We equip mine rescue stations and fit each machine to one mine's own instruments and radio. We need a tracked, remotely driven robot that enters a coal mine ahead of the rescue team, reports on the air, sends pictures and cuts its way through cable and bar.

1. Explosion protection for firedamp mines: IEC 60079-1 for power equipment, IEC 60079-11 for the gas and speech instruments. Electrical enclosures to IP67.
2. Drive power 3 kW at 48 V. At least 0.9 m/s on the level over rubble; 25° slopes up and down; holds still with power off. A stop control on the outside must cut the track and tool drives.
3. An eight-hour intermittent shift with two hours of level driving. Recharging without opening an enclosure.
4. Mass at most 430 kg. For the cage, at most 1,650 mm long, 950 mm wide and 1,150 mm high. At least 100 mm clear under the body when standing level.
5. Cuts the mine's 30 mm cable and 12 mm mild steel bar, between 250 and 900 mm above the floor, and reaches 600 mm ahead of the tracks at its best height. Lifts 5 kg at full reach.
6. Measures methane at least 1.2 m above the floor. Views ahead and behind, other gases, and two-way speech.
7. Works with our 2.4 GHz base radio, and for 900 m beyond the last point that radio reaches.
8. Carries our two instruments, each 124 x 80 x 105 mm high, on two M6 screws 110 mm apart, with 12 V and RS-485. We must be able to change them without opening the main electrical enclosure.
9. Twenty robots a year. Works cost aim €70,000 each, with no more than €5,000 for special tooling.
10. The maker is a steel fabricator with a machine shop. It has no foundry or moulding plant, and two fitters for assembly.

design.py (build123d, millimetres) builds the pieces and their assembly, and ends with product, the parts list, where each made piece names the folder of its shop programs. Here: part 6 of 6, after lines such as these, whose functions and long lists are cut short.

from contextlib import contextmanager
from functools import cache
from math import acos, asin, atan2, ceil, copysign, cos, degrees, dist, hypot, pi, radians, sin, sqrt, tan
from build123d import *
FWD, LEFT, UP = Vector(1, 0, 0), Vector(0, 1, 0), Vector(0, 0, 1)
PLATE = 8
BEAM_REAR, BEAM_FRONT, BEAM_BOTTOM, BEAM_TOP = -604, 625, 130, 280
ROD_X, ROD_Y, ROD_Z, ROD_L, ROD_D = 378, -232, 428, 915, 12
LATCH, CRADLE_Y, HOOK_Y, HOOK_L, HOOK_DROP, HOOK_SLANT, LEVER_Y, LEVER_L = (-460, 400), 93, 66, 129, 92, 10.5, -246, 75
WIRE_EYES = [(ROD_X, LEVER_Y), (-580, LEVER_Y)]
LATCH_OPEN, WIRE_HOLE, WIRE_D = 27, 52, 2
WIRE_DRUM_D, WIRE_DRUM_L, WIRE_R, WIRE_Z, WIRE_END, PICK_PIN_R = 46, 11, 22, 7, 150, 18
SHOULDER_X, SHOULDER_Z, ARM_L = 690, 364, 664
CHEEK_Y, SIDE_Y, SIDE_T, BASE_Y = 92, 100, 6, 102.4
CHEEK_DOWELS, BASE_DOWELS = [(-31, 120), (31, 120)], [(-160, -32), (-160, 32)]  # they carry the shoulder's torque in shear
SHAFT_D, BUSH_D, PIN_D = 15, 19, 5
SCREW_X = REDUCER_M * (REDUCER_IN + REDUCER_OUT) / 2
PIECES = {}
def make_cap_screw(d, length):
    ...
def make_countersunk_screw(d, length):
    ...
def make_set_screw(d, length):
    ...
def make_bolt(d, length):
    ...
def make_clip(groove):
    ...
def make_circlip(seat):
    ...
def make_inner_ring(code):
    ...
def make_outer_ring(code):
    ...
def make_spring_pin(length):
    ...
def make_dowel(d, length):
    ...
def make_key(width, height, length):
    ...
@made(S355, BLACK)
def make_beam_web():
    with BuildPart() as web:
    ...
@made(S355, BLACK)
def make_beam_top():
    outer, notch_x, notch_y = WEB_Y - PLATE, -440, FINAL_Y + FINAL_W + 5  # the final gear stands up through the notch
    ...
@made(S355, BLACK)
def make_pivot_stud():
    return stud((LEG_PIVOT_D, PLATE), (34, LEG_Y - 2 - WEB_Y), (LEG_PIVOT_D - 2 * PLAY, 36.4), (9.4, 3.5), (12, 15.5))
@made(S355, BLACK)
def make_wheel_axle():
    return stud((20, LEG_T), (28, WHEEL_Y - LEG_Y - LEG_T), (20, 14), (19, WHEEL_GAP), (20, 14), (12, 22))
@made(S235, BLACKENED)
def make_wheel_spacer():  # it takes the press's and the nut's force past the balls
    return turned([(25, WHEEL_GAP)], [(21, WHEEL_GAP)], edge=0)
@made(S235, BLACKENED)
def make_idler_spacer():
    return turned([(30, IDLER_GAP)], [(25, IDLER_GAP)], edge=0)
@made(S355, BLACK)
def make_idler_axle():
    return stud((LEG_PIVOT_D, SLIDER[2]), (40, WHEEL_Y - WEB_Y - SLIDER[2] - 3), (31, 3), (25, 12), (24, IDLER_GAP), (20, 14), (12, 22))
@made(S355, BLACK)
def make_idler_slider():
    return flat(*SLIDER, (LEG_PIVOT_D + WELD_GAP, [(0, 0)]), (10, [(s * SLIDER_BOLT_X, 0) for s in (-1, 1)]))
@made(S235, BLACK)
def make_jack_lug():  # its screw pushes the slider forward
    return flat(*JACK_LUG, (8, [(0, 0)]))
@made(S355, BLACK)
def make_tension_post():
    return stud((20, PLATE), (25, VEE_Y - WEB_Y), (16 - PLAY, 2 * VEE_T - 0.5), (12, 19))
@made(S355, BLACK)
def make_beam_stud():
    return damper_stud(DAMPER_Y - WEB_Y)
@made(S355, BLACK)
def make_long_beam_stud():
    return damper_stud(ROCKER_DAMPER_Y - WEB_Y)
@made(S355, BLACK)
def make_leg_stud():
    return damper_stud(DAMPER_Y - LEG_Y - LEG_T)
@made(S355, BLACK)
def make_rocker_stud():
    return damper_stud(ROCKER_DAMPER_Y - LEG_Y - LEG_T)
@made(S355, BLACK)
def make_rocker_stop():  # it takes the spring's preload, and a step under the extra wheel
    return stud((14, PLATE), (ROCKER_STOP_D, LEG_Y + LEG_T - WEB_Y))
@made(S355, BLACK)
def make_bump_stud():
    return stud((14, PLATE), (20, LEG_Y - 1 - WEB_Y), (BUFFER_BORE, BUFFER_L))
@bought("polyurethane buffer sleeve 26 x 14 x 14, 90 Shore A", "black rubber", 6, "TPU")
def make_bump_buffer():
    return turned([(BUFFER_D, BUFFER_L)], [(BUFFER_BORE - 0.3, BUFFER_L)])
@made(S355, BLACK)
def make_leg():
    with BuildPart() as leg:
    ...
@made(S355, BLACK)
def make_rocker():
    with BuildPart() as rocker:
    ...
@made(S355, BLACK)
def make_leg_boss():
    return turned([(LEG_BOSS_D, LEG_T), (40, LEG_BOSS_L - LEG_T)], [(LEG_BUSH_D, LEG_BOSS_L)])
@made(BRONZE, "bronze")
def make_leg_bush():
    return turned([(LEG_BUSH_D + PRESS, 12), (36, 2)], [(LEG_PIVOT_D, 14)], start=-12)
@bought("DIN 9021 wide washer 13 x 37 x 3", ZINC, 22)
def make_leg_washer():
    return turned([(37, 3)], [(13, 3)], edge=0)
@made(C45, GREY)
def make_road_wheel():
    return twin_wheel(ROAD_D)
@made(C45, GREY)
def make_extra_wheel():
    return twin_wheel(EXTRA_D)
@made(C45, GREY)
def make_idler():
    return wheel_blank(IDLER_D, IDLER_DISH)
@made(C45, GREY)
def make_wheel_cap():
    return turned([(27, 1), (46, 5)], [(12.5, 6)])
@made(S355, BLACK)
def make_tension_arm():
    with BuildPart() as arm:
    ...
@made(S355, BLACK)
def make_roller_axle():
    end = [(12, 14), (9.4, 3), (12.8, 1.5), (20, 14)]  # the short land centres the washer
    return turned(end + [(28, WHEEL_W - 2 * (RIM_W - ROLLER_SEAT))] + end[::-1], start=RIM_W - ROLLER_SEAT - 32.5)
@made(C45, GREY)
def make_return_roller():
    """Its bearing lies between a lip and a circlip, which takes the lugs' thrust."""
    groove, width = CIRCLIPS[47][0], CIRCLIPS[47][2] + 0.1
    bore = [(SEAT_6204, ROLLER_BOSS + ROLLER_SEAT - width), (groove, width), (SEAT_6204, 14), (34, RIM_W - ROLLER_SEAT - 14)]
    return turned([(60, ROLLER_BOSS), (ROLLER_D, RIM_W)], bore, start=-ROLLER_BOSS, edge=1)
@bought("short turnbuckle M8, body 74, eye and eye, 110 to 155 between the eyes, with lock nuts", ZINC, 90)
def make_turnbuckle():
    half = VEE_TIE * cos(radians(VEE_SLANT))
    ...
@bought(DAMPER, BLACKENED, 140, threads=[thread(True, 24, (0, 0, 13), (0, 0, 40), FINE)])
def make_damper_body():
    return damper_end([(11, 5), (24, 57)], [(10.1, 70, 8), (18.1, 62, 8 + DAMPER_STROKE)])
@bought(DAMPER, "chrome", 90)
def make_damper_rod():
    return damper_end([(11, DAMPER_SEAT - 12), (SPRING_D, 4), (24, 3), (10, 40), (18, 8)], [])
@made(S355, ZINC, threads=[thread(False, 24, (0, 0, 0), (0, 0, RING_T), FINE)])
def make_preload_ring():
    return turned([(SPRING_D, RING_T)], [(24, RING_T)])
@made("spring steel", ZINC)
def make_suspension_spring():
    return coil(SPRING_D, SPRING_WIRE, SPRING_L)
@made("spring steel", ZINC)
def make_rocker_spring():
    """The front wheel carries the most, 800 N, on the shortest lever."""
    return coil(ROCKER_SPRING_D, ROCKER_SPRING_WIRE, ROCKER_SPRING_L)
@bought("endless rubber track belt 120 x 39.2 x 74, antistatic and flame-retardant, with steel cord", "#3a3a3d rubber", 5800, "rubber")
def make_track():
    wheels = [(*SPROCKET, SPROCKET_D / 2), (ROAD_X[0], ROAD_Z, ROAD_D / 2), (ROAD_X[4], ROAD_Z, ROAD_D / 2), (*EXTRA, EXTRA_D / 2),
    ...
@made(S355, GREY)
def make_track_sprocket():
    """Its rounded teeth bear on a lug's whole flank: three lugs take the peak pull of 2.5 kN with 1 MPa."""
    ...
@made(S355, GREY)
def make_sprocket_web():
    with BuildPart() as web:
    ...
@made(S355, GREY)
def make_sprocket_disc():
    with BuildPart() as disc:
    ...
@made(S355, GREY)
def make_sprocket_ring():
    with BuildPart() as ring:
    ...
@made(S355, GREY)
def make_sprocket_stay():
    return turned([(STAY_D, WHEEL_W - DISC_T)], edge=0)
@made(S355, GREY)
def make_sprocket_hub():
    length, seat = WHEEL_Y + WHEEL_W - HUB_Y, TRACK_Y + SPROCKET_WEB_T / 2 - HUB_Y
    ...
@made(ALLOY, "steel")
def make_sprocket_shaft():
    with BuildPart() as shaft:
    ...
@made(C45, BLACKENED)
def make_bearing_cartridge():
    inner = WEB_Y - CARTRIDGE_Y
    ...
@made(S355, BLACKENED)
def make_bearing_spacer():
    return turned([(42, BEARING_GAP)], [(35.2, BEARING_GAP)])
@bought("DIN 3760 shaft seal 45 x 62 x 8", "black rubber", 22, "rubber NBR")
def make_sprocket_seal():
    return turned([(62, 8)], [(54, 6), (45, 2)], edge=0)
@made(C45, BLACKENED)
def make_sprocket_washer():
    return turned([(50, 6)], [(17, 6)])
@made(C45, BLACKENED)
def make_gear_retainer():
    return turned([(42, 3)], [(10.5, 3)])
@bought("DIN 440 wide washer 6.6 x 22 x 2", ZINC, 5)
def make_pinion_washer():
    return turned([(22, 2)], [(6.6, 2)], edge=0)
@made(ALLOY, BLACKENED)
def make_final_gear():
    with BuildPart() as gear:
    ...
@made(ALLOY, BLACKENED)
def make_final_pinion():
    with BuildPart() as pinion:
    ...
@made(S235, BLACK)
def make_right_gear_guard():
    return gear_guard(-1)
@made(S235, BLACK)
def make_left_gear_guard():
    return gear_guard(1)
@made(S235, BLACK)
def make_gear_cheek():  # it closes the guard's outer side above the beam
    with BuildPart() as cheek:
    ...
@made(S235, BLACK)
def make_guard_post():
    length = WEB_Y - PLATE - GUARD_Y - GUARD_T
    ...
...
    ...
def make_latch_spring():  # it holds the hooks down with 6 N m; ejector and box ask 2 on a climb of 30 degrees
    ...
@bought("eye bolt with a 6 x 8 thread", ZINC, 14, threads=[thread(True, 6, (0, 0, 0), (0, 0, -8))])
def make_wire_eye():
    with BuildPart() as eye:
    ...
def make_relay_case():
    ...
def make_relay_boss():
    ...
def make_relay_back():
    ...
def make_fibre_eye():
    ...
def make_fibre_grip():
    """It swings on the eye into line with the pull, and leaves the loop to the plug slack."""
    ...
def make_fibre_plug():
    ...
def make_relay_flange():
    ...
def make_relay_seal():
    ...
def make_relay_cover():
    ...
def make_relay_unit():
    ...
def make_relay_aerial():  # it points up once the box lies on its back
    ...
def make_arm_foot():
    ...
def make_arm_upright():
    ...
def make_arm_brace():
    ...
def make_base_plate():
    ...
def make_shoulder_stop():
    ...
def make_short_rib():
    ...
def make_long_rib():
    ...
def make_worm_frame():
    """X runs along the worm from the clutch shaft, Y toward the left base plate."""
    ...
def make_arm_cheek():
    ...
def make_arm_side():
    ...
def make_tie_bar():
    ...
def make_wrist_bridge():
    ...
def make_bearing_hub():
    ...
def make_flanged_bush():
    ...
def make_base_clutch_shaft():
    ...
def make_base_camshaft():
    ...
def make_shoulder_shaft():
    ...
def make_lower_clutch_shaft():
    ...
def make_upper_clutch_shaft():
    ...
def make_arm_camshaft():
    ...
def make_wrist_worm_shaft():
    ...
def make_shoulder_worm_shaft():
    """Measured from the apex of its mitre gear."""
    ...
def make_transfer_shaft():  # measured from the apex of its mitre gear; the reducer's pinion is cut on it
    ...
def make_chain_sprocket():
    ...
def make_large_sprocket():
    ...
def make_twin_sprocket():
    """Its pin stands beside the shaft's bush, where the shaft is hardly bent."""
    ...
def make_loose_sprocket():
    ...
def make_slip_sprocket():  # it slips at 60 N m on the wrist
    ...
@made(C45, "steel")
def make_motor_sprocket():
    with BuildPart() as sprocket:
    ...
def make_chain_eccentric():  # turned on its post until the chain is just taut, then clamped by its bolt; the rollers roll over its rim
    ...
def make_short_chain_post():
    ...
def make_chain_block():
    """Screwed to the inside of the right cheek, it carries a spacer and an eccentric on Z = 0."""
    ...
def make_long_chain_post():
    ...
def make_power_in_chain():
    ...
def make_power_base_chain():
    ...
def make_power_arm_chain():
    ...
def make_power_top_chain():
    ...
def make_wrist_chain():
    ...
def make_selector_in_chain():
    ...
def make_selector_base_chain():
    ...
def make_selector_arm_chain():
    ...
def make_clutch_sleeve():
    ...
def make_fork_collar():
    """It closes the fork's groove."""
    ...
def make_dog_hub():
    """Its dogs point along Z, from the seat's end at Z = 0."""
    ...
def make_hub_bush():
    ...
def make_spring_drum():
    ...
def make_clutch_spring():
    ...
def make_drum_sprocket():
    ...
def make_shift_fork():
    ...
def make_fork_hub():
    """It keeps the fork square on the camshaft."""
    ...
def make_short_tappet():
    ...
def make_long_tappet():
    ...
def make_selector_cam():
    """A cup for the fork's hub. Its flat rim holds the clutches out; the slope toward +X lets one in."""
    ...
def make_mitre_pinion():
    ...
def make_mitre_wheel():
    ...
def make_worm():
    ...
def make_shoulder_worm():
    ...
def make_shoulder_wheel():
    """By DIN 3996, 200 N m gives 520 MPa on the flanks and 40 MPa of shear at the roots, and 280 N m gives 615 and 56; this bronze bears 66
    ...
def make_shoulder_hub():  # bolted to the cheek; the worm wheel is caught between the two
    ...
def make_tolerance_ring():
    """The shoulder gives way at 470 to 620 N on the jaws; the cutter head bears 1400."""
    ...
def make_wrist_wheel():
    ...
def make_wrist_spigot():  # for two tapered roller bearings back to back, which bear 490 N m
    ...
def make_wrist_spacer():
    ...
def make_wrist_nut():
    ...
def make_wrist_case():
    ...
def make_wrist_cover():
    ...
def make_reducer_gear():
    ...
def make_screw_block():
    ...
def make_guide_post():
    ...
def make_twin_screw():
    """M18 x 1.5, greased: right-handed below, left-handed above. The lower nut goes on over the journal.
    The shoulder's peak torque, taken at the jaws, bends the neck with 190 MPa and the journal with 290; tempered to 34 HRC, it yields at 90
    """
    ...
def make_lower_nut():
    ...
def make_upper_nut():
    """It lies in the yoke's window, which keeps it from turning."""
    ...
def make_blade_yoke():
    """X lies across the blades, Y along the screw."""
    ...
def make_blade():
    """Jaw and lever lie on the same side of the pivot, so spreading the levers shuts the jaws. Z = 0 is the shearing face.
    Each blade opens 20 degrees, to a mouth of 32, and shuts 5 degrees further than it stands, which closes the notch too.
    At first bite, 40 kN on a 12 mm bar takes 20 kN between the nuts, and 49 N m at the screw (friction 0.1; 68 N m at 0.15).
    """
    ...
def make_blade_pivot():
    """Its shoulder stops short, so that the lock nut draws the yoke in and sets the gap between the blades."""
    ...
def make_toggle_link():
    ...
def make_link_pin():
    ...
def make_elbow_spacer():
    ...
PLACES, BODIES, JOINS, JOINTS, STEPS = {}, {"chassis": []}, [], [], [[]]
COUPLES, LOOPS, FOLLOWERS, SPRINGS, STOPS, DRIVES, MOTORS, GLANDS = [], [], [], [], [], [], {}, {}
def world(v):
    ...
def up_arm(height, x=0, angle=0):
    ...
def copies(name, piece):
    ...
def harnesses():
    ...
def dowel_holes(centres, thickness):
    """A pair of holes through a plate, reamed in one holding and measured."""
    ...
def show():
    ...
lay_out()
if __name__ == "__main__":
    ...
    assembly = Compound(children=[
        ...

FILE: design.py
        *copies("Bolt M6x10", make_bolt(6, 10)),  # Bolt M6x10
        *copies("Gas instrument", make_gas_instrument()),  # Gas instrument
        *copies("Rod hub", make_rod_hub()),  # Rod hub
        *copies("Dowel 5x20", make_dowel(5, 20)),  # Dowel 5x20
        *copies("Dowel 5x14", make_dowel(5, 14)),  # Dowel 5x14
        *copies("Wire drum", make_wire_drum()),  # Wire drum
        *copies("Spring pin 24", make_spring_pin(24)),  # Spring pin 24
        *copies("Sensor rod", make_sensor_rod()),  # Sensor rod
        *copies("Rod grommet", make_rod_grommet()),  # Rod grommet
        *copies("Set screw M6x12", make_set_screw(6, 12)),  # Set screw M6x12
        *copies("Methane sensor", make_methane_sensor()),  # Methane sensor
        *copies("Sensor guard", make_sensor_guard()),  # Sensor guard
        *copies("Terminal seal", make_terminal_seal()),  # Terminal seal
        *copies("Terminal cover", make_terminal_cover()),  # Terminal cover
        *copies("Relay cradle", make_relay_cradle()),  # Relay cradle
        *copies("Relay ledge", make_relay_ledge()),  # Relay ledge
        *copies("Relay guide", make_relay_guide()),  # Relay guide
        *copies("Ejector bar", make_ejector_bar()),  # Ejector bar
        *copies("Ejector seat", make_ejector_seat()),  # Ejector seat
        *copies("Latch shaft", make_latch_shaft()),  # Latch shaft
        *copies("Latch collar", make_latch_collar()),  # Latch collar
        *copies("Set screw M6x6", make_set_screw(6, 6)),  # Set screw M6x6
        *copies("Latch lever", make_latch_lever()),  # Latch lever
        *copies("Terminal partition", make_terminal_partition()),  # Terminal partition
        *copies("Barrier block", make_barrier_block()),  # Barrier block
        *copies("Cap screw M6x20", make_cap_screw(6, 20)),  # Cap screw M6x20
        *copies("Latch spring", make_latch_spring()),  # Latch spring
        *copies("Lid seal", make_lid_seal()),  # Lid seal
        *copies("Lid", make_lid()),  # Lid
        *copies("Camera post", make_camera_post()),  # Camera post
        *copies("Hood side", make_hood_side()),  # Hood side
        *copies("Hood end", make_hood_end()),  # Hood end
        *copies("Hood top", make_hood_top()),  # Hood top
        *copies("Edge guard", make_edge_guard()),  # Edge guard
        *copies("Fibre coupler", make_fibre_coupler()),  # Fibre coupler
        *copies("Camera seal", make_camera_seal()),  # Camera seal
        *copies("Camera", make_camera()),  # Camera
        *copies("Camera lamp", make_camera_lamp()),  # Camera lamp
        *copies("Camera lens", make_camera_lens()),  # Camera lens
        *copies("Camera screw", make_camera_screw()),  # Camera screw
        *copies("Arm foot", make_arm_foot()),  # Arm foot
        *copies("Arm upright", make_arm_upright()),  # Arm upright
        *copies("Arm brace", make_arm_brace()),  # Arm brace
        *copies("Bolt M8x20", make_bolt(8, 20)),  # Bolt M8x20
        *copies("Base plate", make_base_plate()),  # Base plate
        *copies("Short rib", make_short_rib()),  # Short rib
        *copies("Shoulder stop", make_shoulder_stop()),  # Shoulder stop
        *copies("Worm frame", make_worm_frame()),  # Worm frame
        *copies("Flanged bush", make_flanged_bush()),  # Flanged bush
        *copies("Arm cheek", make_arm_cheek()),  # Arm cheek
        *copies("Shoulder hub", make_shoulder_hub()),  # Shoulder hub
        *copies("Tolerance ring", make_tolerance_ring()),  # Tolerance ring
        *copies("Shoulder wheel", make_shoulder_wheel()),  # Shoulder wheel
        *copies("Shoulder shaft", make_shoulder_shaft()),  # Shoulder shaft
        *copies("Chain sprocket", make_chain_sprocket()),  # Chain sprocket
        *copies("Large sprocket", make_large_sprocket()),  # Large sprocket
        *copies("Spring pin 32", make_spring_pin(32)),  # Spring pin 32
        *copies("Clip 12", make_clip(12)),  # Clip 12
        *copies("Loose sprocket", make_loose_sprocket()),  # Loose sprocket
        *copies("Shoulder worm", make_shoulder_worm()),  # Shoulder worm
        *copies("Shoulder worm shaft", make_shoulder_worm_shaft()),  # Shoulder worm shaft
        *copies("Mitre pinion", make_mitre_pinion()),  # Mitre pinion
        *copies("Spring pin 40", make_spring_pin(40)),  # Spring pin 40
        *copies("Base camshaft", make_base_camshaft()),  # Base camshaft
        *copies("Selector cam", make_selector_cam()),  # Selector cam
        *copies("Shift fork", make_shift_fork()),  # Shift fork
        *copies("Fork hub", make_fork_hub()),  # Fork hub
        *copies("Short tappet", make_short_tappet()),  # Short tappet
        *copies("Base clutch shaft", make_base_clutch_shaft()),  # Base clutch shaft
        *copies("Key 5x5x28", make_key(5, 5, 28)),  # Key 5x5x28
        *copies("Clutch sleeve", make_clutch_sleeve()),  # Clutch sleeve
        *copies("Circlip 15", make_circlip(SHAFT_D)),  # Circlip 15
        *copies("Fork collar", make_fork_collar()),  # Fork collar
        *copies("Clutch spring", make_clutch_spring()),  # Clutch spring
        *copies("Spring drum", make_spring_drum()),  # Spring drum
        *copies("Set screw M6x16", make_set_screw(6, 16)),  # Set screw M6x16
        *copies("Dog hub", make_dog_hub()),  # Dog hub
        *copies("Mitre wheel", make_mitre_wheel()),  # Mitre wheel
        *copies("Hub bush", make_hub_bush()),  # Hub bush
        *copies("Twin sprocket", make_twin_sprocket()),  # Twin sprocket
        *copies("Tie bar", make_tie_bar()),  # Tie bar
        *copies("Chain block", make_chain_block()),  # Chain block
        *copies("Countersunk screw M5x16", make_countersunk_screw(5, 16)),  # Countersunk screw M5x16
        *copies("Chain eccentric", make_chain_eccentric()),  # Chain eccentric
        *copies("Short chain post", make_short_chain_post()),  # Short chain post
        *copies("Long chain post", make_long_chain_post()),  # Long chain post
        *copies("Dowel 8x18", make_dowel(8, 18)),  # Dowel 8x18
        *copies("Arm side", make_arm_side()),  # Arm side
        *copies("Long rib", make_long_rib()),  # Long rib
        *copies("Arm camshaft", make_arm_camshaft()),  # Arm camshaft
        *copies("Long tappet", make_long_tappet()),  # Long tappet
        *copies("Lower clutch shaft", make_lower_clutch_shaft()),  # Lower clutch shaft
        *copies("Drum sprocket", make_drum_sprocket()),  # Drum sprocket
        *copies("Upper clutch shaft", make_upper_clutch_shaft()),  # Upper clutch shaft
        *copies("Wrist bridge", make_wrist_bridge()),  # Wrist bridge
        *copies("Wrist spigot", make_wrist_spigot()),  # Wrist spigot
        *copies("Wrist spacer", make_wrist_spacer()),  # Wrist spacer
        *copies("Wrist case", make_wrist_case()),  # Wrist case
        *copies("Inner ring 32906", make_inner_ring("32906")),  # Inner ring 32906
        *copies("Outer ring 32906", make_outer_ring("32906")),  # Outer ring 32906
        *copies("Wrist wheel", make_wrist_wheel()),  # Wrist wheel
        *copies("Countersunk screw M4x20", make_countersunk_screw(4, 20)),  # Countersunk screw M4x20
        *copies("Wrist nut", make_wrist_nut()),  # Wrist nut
        *copies("Transfer shaft", make_transfer_shaft()),  # Transfer shaft
        *copies("Wrist worm shaft", make_wrist_worm_shaft()),  # Wrist worm shaft
        *copies("Worm", make_worm()),  # Worm
        *copies("Slip sprocket", make_slip_sprocket()),  # Slip sprocket
        *copies("Bearing hub", make_bearing_hub()),  # Bearing hub
        *copies("Inner ring 6001", make_inner_ring("6001")),  # Inner ring 6001
        *copies("Outer ring 6001", make_outer_ring("6001")),  # Outer ring 6001
        *copies("Countersunk screw M4x12", make_countersunk_screw(4, 12)),  # Countersunk screw M4x12
        *copies("Power top chain", make_power_top_chain()),  # Power top chain
        *copies("Wrist chain", make_wrist_chain()),  # Wrist chain
        *copies("Twin screw", make_twin_screw()),  # Twin screw
        *copies("Lower nut", make_lower_nut()),  # Lower nut
        *copies("Screw block", make_screw_block()),  # Screw block
        *copies("Guide post", make_guide_post()),  # Guide post
        *copies("Wrist cover", make_wrist_cover()),  # Wrist cover
        *copies("Countersunk screw M5x25", make_countersunk_screw(5, 25)),  # Countersunk screw M5x25
        *copies("Reducer gear", make_reducer_gear()),  # Reducer gear
        *copies("Blade yoke", make_blade_yoke()),  # Blade yoke
        *copies("Upper nut", make_upper_nut()),  # Upper nut
        *copies("Blade", make_blade()),  # Blade
        *copies("Blade pivot", make_blade_pivot()),  # Blade pivot
        *copies("Elbow spacer", make_elbow_spacer()),  # Elbow spacer
        *copies("Toggle link", make_toggle_link()),  # Toggle link
        *copies("Link pin", make_link_pin()),  # Link pin
        *copies("Clip 7", make_clip(7)),  # Clip 7
        *copies("Power in chain", make_power_in_chain()),  # Power in chain
        *copies("Power base chain", make_power_base_chain()),  # Power base chain
        *copies("Power arm chain", make_power_arm_chain()),  # Power arm chain
        *copies("Selector base chain", make_selector_base_chain()),  # Selector base chain
        *copies("Selector in chain", make_selector_in_chain()),  # Selector in chain
        *copies("Selector arm chain", make_selector_arm_chain()),  # Selector arm chain
        *copies("Coil pad", make_coil_pad()),  # Coil pad
        *copies("Fibre pack", make_fibre_pack()),  # Fibre pack
        *copies("Drum wall", make_drum_wall()),  # Drum wall
        *copies("Drum lug", make_drum_lug()),  # Drum lug
        *copies("Drum band", make_drum_band()),  # Drum band
        *copies("Drum top", make_drum_top()),  # Drum top
        *copies("Cap screw M6x10", make_cap_screw(6, 10)),  # Cap screw M6x10
        *copies("Ejector spring", make_ejector_spring()),  # Ejector spring
        *copies("Relay case", make_relay_case()),  # Relay case
        *copies("Relay back", make_relay_back()),  # Relay back
        *copies("Relay flange", make_relay_flange()),  # Relay flange
        *copies("Relay boss", make_relay_boss()),  # Relay boss
        *copies("Fibre eye", make_fibre_eye()),  # Fibre eye
        *copies("Relay seal", make_relay_seal()),  # Relay seal
        *copies("Relay cover", make_relay_cover()),  # Relay cover
        *copies("Relay aerial", make_relay_aerial()),  # Relay aerial
        *copies("Relay unit", make_relay_unit()),  # Relay unit
        *copies("Fibre plug", make_fibre_plug()),  # Fibre plug
        *copies("Fibre grip", make_fibre_grip()),  # Fibre grip
        *copies("Latch hook", make_latch_hook()),  # Latch hook
    ])

    product = {
        "name": "Tracked mine rescue robot",
        "yearly": 20,
        "pieces": PIECES,
        "bodies": BODIES,
        "joins": JOINS,
        "joints": JOINTS,
        "stops": STOPS,
        "loops": LOOPS,
        "couples": COUPLES,
        "followers": FOLLOWERS,
        "springs": SPRINGS,
        "drives": DRIVES,
        "tools": [{"on": "Blade yoke-1", "at": world(up_arm(ARM_L - 20, SCREW_X).position), "payload_kg": 5}],
        # Past upright, the rod turns the drum, which winds the wire on and lifts the relay box's hooks.
        "cables": [{"d": WIRE_D, "finish": "steel", "through": [
            ["wire drum", world((ROD_X - WIRE_R, ROD_HUB_Y - WIRE_Z, ROD_Z)), world(-UP)],
            *[["chassis", world((x, y, BEAM_TOP + 11)), world(-FWD)] for x, y in WIRE_EYES],
            ["relay latch", world((LATCH[0], LEVER_Y, LATCH[1] - WIRE_HOLE)), world(FWD)]]}],
        "tolerances": {"Arm cheek": {"features": dowel_holes(CHEEK_DOWELS, PLATE)}, "Arm side": {"features": dowel_holes(CHEEK_DOWELS, SIDE_T)}},
        "harnesses": harnesses(),
        "order": STEPS[0],
        "show": show(),
        "spec": {"grams": 430000, "volts": 48, "watts": 3000, "ip": 67, "run_hours": 8},
    }
